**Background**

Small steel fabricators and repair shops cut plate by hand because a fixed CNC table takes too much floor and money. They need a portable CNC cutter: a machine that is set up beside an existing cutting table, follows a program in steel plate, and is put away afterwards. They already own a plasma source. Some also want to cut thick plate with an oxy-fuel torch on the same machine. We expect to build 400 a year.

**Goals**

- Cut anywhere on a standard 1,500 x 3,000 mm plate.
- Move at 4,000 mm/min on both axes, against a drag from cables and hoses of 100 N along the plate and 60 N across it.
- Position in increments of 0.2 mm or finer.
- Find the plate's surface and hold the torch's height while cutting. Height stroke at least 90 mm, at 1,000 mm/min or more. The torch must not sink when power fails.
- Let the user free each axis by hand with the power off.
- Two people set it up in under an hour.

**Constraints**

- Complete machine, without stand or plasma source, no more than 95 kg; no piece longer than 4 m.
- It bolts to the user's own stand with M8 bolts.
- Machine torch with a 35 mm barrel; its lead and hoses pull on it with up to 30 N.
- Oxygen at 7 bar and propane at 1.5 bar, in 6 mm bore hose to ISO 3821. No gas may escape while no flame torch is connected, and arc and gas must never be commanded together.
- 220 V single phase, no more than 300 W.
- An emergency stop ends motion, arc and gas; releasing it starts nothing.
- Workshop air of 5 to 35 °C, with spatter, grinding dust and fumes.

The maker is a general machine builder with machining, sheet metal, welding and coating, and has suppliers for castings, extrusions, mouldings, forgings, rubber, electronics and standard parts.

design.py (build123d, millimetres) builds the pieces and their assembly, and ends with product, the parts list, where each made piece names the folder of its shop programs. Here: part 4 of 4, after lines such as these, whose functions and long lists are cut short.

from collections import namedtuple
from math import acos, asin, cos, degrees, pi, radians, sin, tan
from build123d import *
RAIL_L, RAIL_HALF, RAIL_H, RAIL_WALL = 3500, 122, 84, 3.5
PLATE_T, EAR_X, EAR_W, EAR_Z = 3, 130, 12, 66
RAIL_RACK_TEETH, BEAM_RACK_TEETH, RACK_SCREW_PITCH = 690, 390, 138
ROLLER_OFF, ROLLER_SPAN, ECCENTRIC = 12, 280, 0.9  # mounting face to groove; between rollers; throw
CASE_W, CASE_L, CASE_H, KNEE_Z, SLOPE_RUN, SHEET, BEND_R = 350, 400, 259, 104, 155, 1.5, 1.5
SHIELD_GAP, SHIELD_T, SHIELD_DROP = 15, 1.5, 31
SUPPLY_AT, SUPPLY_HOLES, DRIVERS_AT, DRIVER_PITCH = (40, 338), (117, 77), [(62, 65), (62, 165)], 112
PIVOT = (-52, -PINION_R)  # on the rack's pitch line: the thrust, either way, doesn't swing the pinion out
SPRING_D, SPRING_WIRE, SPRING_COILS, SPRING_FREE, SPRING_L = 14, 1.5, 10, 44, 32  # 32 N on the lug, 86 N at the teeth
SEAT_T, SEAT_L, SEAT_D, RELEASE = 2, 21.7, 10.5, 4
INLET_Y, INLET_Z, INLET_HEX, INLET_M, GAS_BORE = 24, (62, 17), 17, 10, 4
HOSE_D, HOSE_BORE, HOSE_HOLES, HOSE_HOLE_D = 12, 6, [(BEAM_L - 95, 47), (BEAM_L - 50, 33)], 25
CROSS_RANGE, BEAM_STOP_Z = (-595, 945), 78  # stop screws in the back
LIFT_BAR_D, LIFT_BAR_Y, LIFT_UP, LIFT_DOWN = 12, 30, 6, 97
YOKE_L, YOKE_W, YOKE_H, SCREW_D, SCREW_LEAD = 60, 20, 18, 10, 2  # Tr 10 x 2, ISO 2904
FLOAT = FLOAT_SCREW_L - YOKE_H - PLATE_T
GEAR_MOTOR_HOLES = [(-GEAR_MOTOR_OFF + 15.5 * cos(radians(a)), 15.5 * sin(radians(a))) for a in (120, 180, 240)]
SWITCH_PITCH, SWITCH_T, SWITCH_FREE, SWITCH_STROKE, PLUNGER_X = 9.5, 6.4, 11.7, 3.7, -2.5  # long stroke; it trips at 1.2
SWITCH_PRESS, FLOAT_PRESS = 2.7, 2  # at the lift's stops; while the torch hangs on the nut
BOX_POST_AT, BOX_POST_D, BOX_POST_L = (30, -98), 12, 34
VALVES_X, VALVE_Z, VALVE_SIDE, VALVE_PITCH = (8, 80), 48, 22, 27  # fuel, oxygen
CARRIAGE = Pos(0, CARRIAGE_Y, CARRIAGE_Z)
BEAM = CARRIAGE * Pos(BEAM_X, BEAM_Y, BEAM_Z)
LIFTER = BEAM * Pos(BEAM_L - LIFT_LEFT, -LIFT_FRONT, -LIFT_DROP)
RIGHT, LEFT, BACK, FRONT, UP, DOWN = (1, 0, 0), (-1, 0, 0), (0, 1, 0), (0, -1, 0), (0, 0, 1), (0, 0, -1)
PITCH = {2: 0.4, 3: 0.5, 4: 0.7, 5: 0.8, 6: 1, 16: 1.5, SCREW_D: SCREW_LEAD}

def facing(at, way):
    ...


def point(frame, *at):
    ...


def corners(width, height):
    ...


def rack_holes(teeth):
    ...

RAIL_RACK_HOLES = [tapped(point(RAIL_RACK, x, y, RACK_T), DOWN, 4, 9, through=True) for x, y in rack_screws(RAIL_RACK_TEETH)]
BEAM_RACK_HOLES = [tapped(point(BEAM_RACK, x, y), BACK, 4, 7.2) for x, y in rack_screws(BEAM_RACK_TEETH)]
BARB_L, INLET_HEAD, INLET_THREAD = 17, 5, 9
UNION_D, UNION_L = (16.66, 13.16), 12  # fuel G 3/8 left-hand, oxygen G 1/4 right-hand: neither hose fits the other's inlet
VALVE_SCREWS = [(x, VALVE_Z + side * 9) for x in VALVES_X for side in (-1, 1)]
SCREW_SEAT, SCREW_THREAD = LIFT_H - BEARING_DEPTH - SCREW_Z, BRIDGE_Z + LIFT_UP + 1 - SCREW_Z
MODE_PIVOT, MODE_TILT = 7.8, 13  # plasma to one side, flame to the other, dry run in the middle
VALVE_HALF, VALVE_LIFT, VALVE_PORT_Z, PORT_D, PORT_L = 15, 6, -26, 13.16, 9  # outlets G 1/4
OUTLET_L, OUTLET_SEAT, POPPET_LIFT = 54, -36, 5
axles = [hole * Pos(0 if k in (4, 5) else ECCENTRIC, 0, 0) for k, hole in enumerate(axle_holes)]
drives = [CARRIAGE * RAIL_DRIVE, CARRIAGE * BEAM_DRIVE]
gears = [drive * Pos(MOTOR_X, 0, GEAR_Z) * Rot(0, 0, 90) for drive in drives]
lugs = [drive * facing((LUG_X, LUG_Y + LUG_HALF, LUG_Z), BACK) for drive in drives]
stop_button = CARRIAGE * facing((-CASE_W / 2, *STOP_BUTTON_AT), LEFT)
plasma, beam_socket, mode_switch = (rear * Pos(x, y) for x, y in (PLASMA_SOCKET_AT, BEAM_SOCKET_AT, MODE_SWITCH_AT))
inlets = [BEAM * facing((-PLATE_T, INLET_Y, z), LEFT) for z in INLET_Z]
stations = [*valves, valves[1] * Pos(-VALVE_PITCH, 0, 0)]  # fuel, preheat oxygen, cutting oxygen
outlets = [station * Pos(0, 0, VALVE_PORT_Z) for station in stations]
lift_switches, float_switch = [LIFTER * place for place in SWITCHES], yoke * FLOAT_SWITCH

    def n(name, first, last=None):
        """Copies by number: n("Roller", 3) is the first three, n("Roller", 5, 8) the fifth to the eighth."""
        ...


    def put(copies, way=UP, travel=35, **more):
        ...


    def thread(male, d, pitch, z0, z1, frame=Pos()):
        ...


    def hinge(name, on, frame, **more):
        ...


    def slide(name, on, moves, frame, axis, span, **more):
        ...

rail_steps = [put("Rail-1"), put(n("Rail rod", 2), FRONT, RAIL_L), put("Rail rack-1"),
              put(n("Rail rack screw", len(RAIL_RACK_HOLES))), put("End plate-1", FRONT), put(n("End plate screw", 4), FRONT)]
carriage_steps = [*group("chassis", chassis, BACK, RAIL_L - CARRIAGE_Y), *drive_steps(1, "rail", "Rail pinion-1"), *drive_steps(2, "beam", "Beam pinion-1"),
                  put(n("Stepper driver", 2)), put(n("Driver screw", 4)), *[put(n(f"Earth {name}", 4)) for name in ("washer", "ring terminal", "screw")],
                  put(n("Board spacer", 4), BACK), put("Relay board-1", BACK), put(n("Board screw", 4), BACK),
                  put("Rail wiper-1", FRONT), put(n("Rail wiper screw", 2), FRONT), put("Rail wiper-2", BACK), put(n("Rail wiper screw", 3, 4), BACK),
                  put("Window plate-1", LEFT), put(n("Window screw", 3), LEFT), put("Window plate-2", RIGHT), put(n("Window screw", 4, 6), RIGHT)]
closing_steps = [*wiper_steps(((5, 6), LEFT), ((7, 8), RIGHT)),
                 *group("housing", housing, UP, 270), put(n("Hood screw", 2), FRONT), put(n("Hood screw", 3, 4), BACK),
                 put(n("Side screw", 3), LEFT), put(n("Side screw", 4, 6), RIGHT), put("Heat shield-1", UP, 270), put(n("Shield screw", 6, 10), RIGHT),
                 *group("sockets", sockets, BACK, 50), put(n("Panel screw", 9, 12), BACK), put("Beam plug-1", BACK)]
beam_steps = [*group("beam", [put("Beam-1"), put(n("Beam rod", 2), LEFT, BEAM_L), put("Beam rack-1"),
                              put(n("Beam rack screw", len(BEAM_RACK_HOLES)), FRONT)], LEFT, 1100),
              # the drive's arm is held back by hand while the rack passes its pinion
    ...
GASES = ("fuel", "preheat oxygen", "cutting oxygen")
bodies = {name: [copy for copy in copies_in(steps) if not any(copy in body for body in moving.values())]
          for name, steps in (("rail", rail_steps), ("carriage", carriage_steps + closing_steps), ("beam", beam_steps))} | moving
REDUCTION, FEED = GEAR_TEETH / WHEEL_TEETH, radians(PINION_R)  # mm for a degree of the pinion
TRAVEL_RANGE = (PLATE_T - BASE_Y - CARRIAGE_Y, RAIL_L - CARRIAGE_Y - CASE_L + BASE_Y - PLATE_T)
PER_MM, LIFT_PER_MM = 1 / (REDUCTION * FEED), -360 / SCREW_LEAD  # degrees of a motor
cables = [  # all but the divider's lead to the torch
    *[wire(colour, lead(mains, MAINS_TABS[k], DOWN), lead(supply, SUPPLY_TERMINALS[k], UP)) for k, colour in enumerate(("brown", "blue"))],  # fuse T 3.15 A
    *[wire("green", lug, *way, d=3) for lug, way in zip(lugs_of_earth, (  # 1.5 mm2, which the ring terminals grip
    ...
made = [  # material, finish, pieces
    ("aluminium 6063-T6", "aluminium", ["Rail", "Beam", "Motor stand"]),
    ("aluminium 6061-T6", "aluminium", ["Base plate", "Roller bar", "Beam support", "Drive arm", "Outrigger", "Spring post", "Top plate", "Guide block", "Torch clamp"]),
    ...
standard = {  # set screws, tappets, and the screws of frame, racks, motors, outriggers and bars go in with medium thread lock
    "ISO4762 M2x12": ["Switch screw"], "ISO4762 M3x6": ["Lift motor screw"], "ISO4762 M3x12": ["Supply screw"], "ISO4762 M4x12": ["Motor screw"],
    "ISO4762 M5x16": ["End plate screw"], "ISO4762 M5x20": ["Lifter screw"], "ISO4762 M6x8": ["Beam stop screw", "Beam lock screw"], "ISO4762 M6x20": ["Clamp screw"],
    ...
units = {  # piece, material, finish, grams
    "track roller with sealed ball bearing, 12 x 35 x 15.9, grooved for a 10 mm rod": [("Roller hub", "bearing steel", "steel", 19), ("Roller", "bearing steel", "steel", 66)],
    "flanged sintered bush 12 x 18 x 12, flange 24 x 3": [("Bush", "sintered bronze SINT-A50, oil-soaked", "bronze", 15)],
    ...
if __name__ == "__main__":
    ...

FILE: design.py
    threads = {
        "Lead screw": [thread(True, SCREW_D, SCREW_LEAD, 0, SCREW_THREAD)], "Nut yoke": [thread(False, SCREW_D, SCREW_LEAD, 0, YOKE_H)],
        **{name: [thread(True, INLET_M, 1, -2, -INLET_THREAD), thread(True, d, 1.337, INLET_HEAD + 2, INLET_HEAD + UNION_L)]
           for name, d in zip(("Fuel inlet", "Oxygen inlet"), UNION_D)},  # the fuel's union thread is left-hand
        "Inlet nut": [thread(False, INLET_M, 1, 0, 3)],
        "Box post": [thread(True, 6, 1, BOX_POST_L + 2, BOX_POST_L + 10)], "Voltage divider": [thread(False, 6, 1, 0, 12)],
        "Stop button": [thread(True, 22, 1.5, -13, -0.5)], "Stop nut": [thread(False, 22, 1.5, -SHEET - 6, -SHEET)],
        "Plasma socket": [thread(True, 16, 1, 0, 11.5)], "Plasma socket nut": [thread(False, 16, 1, 0, 2)], "Gland nut": [thread(False, 16, 1.5, 0, 2.8)],
        "Shield standoff": [thread(False, 6, 1, 0, SHIELD_GAP)],
        "Power supply": [thread(False, 3, PITCH[3], 0, 2.6, Pos(x, y)) for x, y in corners(*SUPPLY_HOLES)],
        "Lift motor": [thread(False, 3, PITCH[3], 0, -3.6, Pos(x, y)) for x, y in GEAR_MOTOR_HOLES],
        "Beam socket": [thread(True, 20, 1, 0, 13)], "Beam socket nut": [thread(False, 20, 1, 0, 2)], "Beam plug": [thread(False, 20, 1, 4.5, 13)],
        "Mode switch": [thread(True, 12, 1, 0.5, 12)], "Mode switch nut": [thread(False, 12, 1, 0, 2.5)],
        "Float screw": [thread(True, 5, PITCH[5], -2.4, -9.5)], "Lift buffer": [thread(True, 4, PITCH[4], 0, -10)],
        **{name: [thread(True, PORT_D, 1.337, 0, PORT_L)] for name in ("Fuel outlet", "Oxygen outlet")},
        **{name: [*[thread(False, 4, PITCH[4], 0, 7.5, facing((0, -VALVE_SIDE / 2, z - VALVE_Z), BACK)) for x, z in VALVE_SCREWS[:2]],
                  *[thread(False, PORT_D, 1.337, 0, PORT_L + 1, Pos(-k * VALVE_PITCH, 0, VALVE_PORT_Z)) for k in range(ports)]]
           for name, ports in (("Solenoid valve", 1), ("Twin valve", 2))}}
    pieces = {name: {"folder": name.lower().replace(" ", "_"), "material": material, "finish": finish} for material, finish, names in made for name in names}
    pieces |= {name: {"bought": size} for size, names in standard.items() for name in names}
    pieces |= {name: {"bought": unit, "material": material, "finish": finish, "grams": grams} for unit, parts in units.items() for name, material, finish, grams in parts}
    for name, cut in threads.items():
        pieces[name]["threads"] = cut
    for name in ("Fuel hose", "Oxygen hose"):
        pieces[name]["tube"] = HOSE_D
    pieces["Wire clip"]["flexible"] = True
    for name in ("Rail", "Beam"):
        pieces[name]["set"] = True
    for name in ("End plate screw", "Hood screw", "Side screw", "Panel screw", "Wiper screw", "Shield screw", "Beam cap screw", "Cover screw", "Clamp screw",
                 "Rail rack screw", "Earth screw", "Window screw", "Mains screw"):
        pieces[name]["finish"] = "zinc steel"

    product = {
        "name": "Portable CNC plasma cutter",
        "yearly": 400,
        "pieces": pieces,
        "bodies": bodies,
        "joins": [*[[rod, "Rail-1", "crimp"] for rod in n("Rail rod", 2)], *[[rod, "Beam-1", "crimp"] for rod in n("Beam rod", 2)],
                  # each rod slides into its groove, whose lips are then rolled down on it
                  ["Left side-1", "Hood-1", "weld"], ["Right side-1", "Hood-1", "weld"], *[[nut, "Hood-1", "press"] for nut in n("Clinch nut", 12)],
                  *[[f"Bush-{k + 1}", f"Drive arm-{k // 3 + 1}", "press"] for k in range(6)], *[[f"Neck bush-{k}", f"Outrigger-{k}", "press"] for k in (1, 2)],
                  *[[f"Dowel-{k + 1}", f"Drive arm-{k // 2 + 1}", "press"] for k in range(4)],
                  ["Bearing outer ring-1", "Top plate-1", "press"], ["Bearing inner ring-1", "Lead screw-1", "press"],
                  ["Torch-1", "Torch clamp-1", "clamp"],
                  *[[f"Hose clip-{k + 1}", ("Fuel hose-1", "Oxygen hose-1")[k % 2], "crimp"] for k in range(4)]],
        "joints": [  # eccentrics, adjusting screws, tappets and the torch in its clamp are set and then locked: they stand as set
            # at rest the steppers' current holds travel and cross, and the lead screw's thread holds the lift
            slide("travel", "rail", "carriage", CARRIAGE, BACK, TRAVEL_RANGE), slide("cross", "carriage", "beam", BEAM, RIGHT, CROSS_RANGE),
            slide("lift", "beam", "nut", LIFTER, UP, (-LIFT_DOWN, LIFT_UP)), slide("float", "nut", "slide", LIFTER, UP, (0, FLOAT), holds_by="load"),
            hinge("lift motor", "beam", LIFTER, range=[LIFT_UP * LIFT_PER_MM, -LIFT_DOWN * LIFT_PER_MM]),
            *[joint for side, drive, gear, span in (("rail", drives[0], gears[0], [-mm for mm in TRAVEL_RANGE[::-1]]), ("beam", drives[1], gears[1], CROSS_RANGE))
              for joint in (hinge(f"{side} arm", "carriage", drive * Pos(*PIVOT), range=[0, RELEASE]), hinge(f"{side} output", f"{side} arm", drive),
                            hinge(f"{side} motor", f"{side} arm", gear, range=[mm * PER_MM for mm in span]))],
            *[hinge(f"roller {k + 1}", "carriage", axle * Pos(0, 0, -ROLLER_OFF)) for k, axle in enumerate(axles)],
            *[slide(f"{end} switch", "beam", f"{end} switch", switch, way, (0, SWITCH_STROKE)) for end, switch, way in zip(("top", "bottom"), lift_switches, (UP, DOWN))],
            slide("float switch", "nut", "float switch", float_switch, DOWN, (-FLOAT_PRESS, SWITCH_STROKE - FLOAT_PRESS)),
            hinge("mode switch", "carriage", mode_switch * facing((0, 0, MODE_PIVOT), BACK), range=[-MODE_TILT, MODE_TILT]),
            slide("stop", "carriage", "stop head", stop_button, RIGHT, (0, 5)),
            *[slide(f"{gas} valve", "beam", f"{gas} valve", station, BACK, (0, VALVE_LIFT)) for gas, station in zip(GASES, stations)],
            *[slide(f"{gas} outlet", "beam", f"{gas} outlet", outlet, UP, (0, POPPET_LIFT)) for gas, outlet in zip(GASES, outlets)]],
        "stops": [{"joint": joint, "at": at, "between": pair} for joint, at, *pair in [
            ("travel", TRAVEL_RANGE[0], "Rod wiper-1", "End plate-1"), ("travel", TRAVEL_RANGE[1], "Rod wiper-2", "End plate-2"),
            ("cross", CROSS_RANGE[0], "Beam stop screw-2", "Window plate-2"), ("cross", CROSS_RANGE[1], "Beam stop screw-1", "Window plate-1"),
            ("lift", -LIFT_DOWN, "Striker-1", "Lift buffer-1"), ("lift", LIFT_UP, "Torch clamp-1", "Ball bush-1"),
            ("float", 0, "Bar bridge-1", "Nut yoke-1"), ("float", FLOAT, "Float screw-1", "Striker-1"),
            # the springs push the pinions on through the drawn backlash, until both flanks touch
            ("rail arm", 0, "Rail pinion-1", "Rail rack-1"), ("rail arm", RELEASE, "Drive arm-1", "Spring seat-1"),
            ("beam arm", 0, "Beam pinion-1", "Beam rack-1"), ("beam arm", RELEASE, "Drive arm-2", "Spring seat-2")]],
        "couples": [
            *[{"follows": f"{side} output", "drive": f"{side} motor", "ratio": -REDUCTION, "between": [f"Gear wheel-{k}", f"Motor gear-{k}"]} for k, side in ((1, "rail"), (2, "beam"))],
            {"follows": "travel", "drive": "rail output", "ratio": FEED, "between": ["Rail rack-1", "Rail pinion-1"]},
            {"follows": "cross", "drive": "beam output", "ratio": -FEED, "between": ["Beam rack-1", "Beam pinion-1"]},
            {"follows": "lift", "drive": "lift motor", "ratio": 1 / LIFT_PER_MM, "between": ["Nut yoke-1", "Lead screw-1"]},
            *[{"follows": f"roller {k + 1}", "drive": ("travel", "cross")[k // 4], "friction": True,
               "between": [f"Roller-{k + 1}", ("Rail rod-1", "Rail rod-2", "Beam rod-1", "Beam rod-2")[k // 2]]} for k in range(8)]],
        "followers": [{"joint": f"{name} switch", "between": pair, "toward": -1} for name, *pair in (
            ("top", "Limit switch plunger-1", "Tappet-1"), ("bottom", "Limit switch plunger-2", "Tappet-2"), ("float", "Float switch plunger-1", "Bar bridge-1"))],
        "springs": [{"copy": f"Mesh spring-{k + 1}", "from": [f"{side} arm", lugs[k].position], "to": ["carriage", point(lugs[k], 0, 0, SPRING_L)]}
                    for k, side in enumerate(("rail", "beam"))],
        "cables": cables,
        "order": [*rail_steps, *carriage_steps[:2], put("End plate-2", BACK), put(n("End plate screw", 5, 8), BACK), *carriage_steps[2:], *beam_steps, *closing_steps],
        "show": [{"move": {"mode switch": MODE_TILT}, "seconds": 0.3},
                 {"move": {"lift motor": -LIFT_DOWN * LIFT_PER_MM}, "seconds": 1}, {"move": {"beam motor": 800 * PER_MM}, "seconds": 1.2},
                 {"move": {"rail motor": 900 * PER_MM}, "seconds": 1.2}, {"move": {"beam motor": 0}, "seconds": 1.2},
                 {"move": {"rail motor": 0}, "seconds": 1.2}, {"move": {"lift motor": LIFT_UP * LIFT_PER_MM}, "seconds": 0.8}],
        "tolerances": {name: {"general": "ISO 2768-mK", "features": [{"at": hole.at + hole.along * 3, "position": 0.6} for hole in holes]}  # one long jig for each pair
                       for name, holes in (("Rail", RAIL_RACK_HOLES), ("Rail rack", rack_holes(RAIL_RACK_TEETH)),
                                           ("Beam", BEAM_RACK_HOLES), ("Beam rack", rack_holes(BEAM_RACK_TEETH)))},
        "stands": False, "mounted": ["Rail-1"], "edge": [1, 0, 200],  # the rail is bolted to its stand: unbolted, it tips at full reach
        "spec": {"volts": 220, "watts": 150, "size": [None, RAIL_L + 2 * PLATE_T, None], "mates": [["Drive arm-1", "NEMA 23"], ["Drive arm-2", "NEMA 23"]],
                 "work": [{"drive": "rail motor", "by": "motor", "out": "travel", "travel": 3000, "newtons": 100, "rated": 1200},  # holding; 850 at full speed
                          {"drive": "beam motor", "by": "motor", "out": "cross", "travel": 1500, "newtons": 60, "rated": 1200},
                          {"drive": "lift motor", "by": "motor", "out": "lift", "travel": 100, "newtons": 30, "rated": 100}],
                 "loads": [{"on": "Torch clamp-1", "newtons": 30, "way": DOWN}],  # the torch's lead and hoses
                 # each line ends shut in its outlet until the flame torch, an accessory, is plugged in
                 "flows": [{"of": medium, "bar": bar, "in": point(inlet, 0, 0, INLET_HEAD + 2), "out": point(outlet, 0, 0, 8 - OUTLET_L), "bore": GAS_BORE,
                            "open": {f"{gas} valve": VALVE_LIFT, f"{gas} outlet": POPPET_LIFT}, "shut": {f"{gas} valve": 0, f"{gas} outlet": POPPET_LIFT}}
                           for gas, medium, bar, inlet, outlet in zip(GASES, ("propane", "oxygen", "oxygen"), (1.5, 7, 7), [*inlets, inlets[1]], outlets)]},
    }
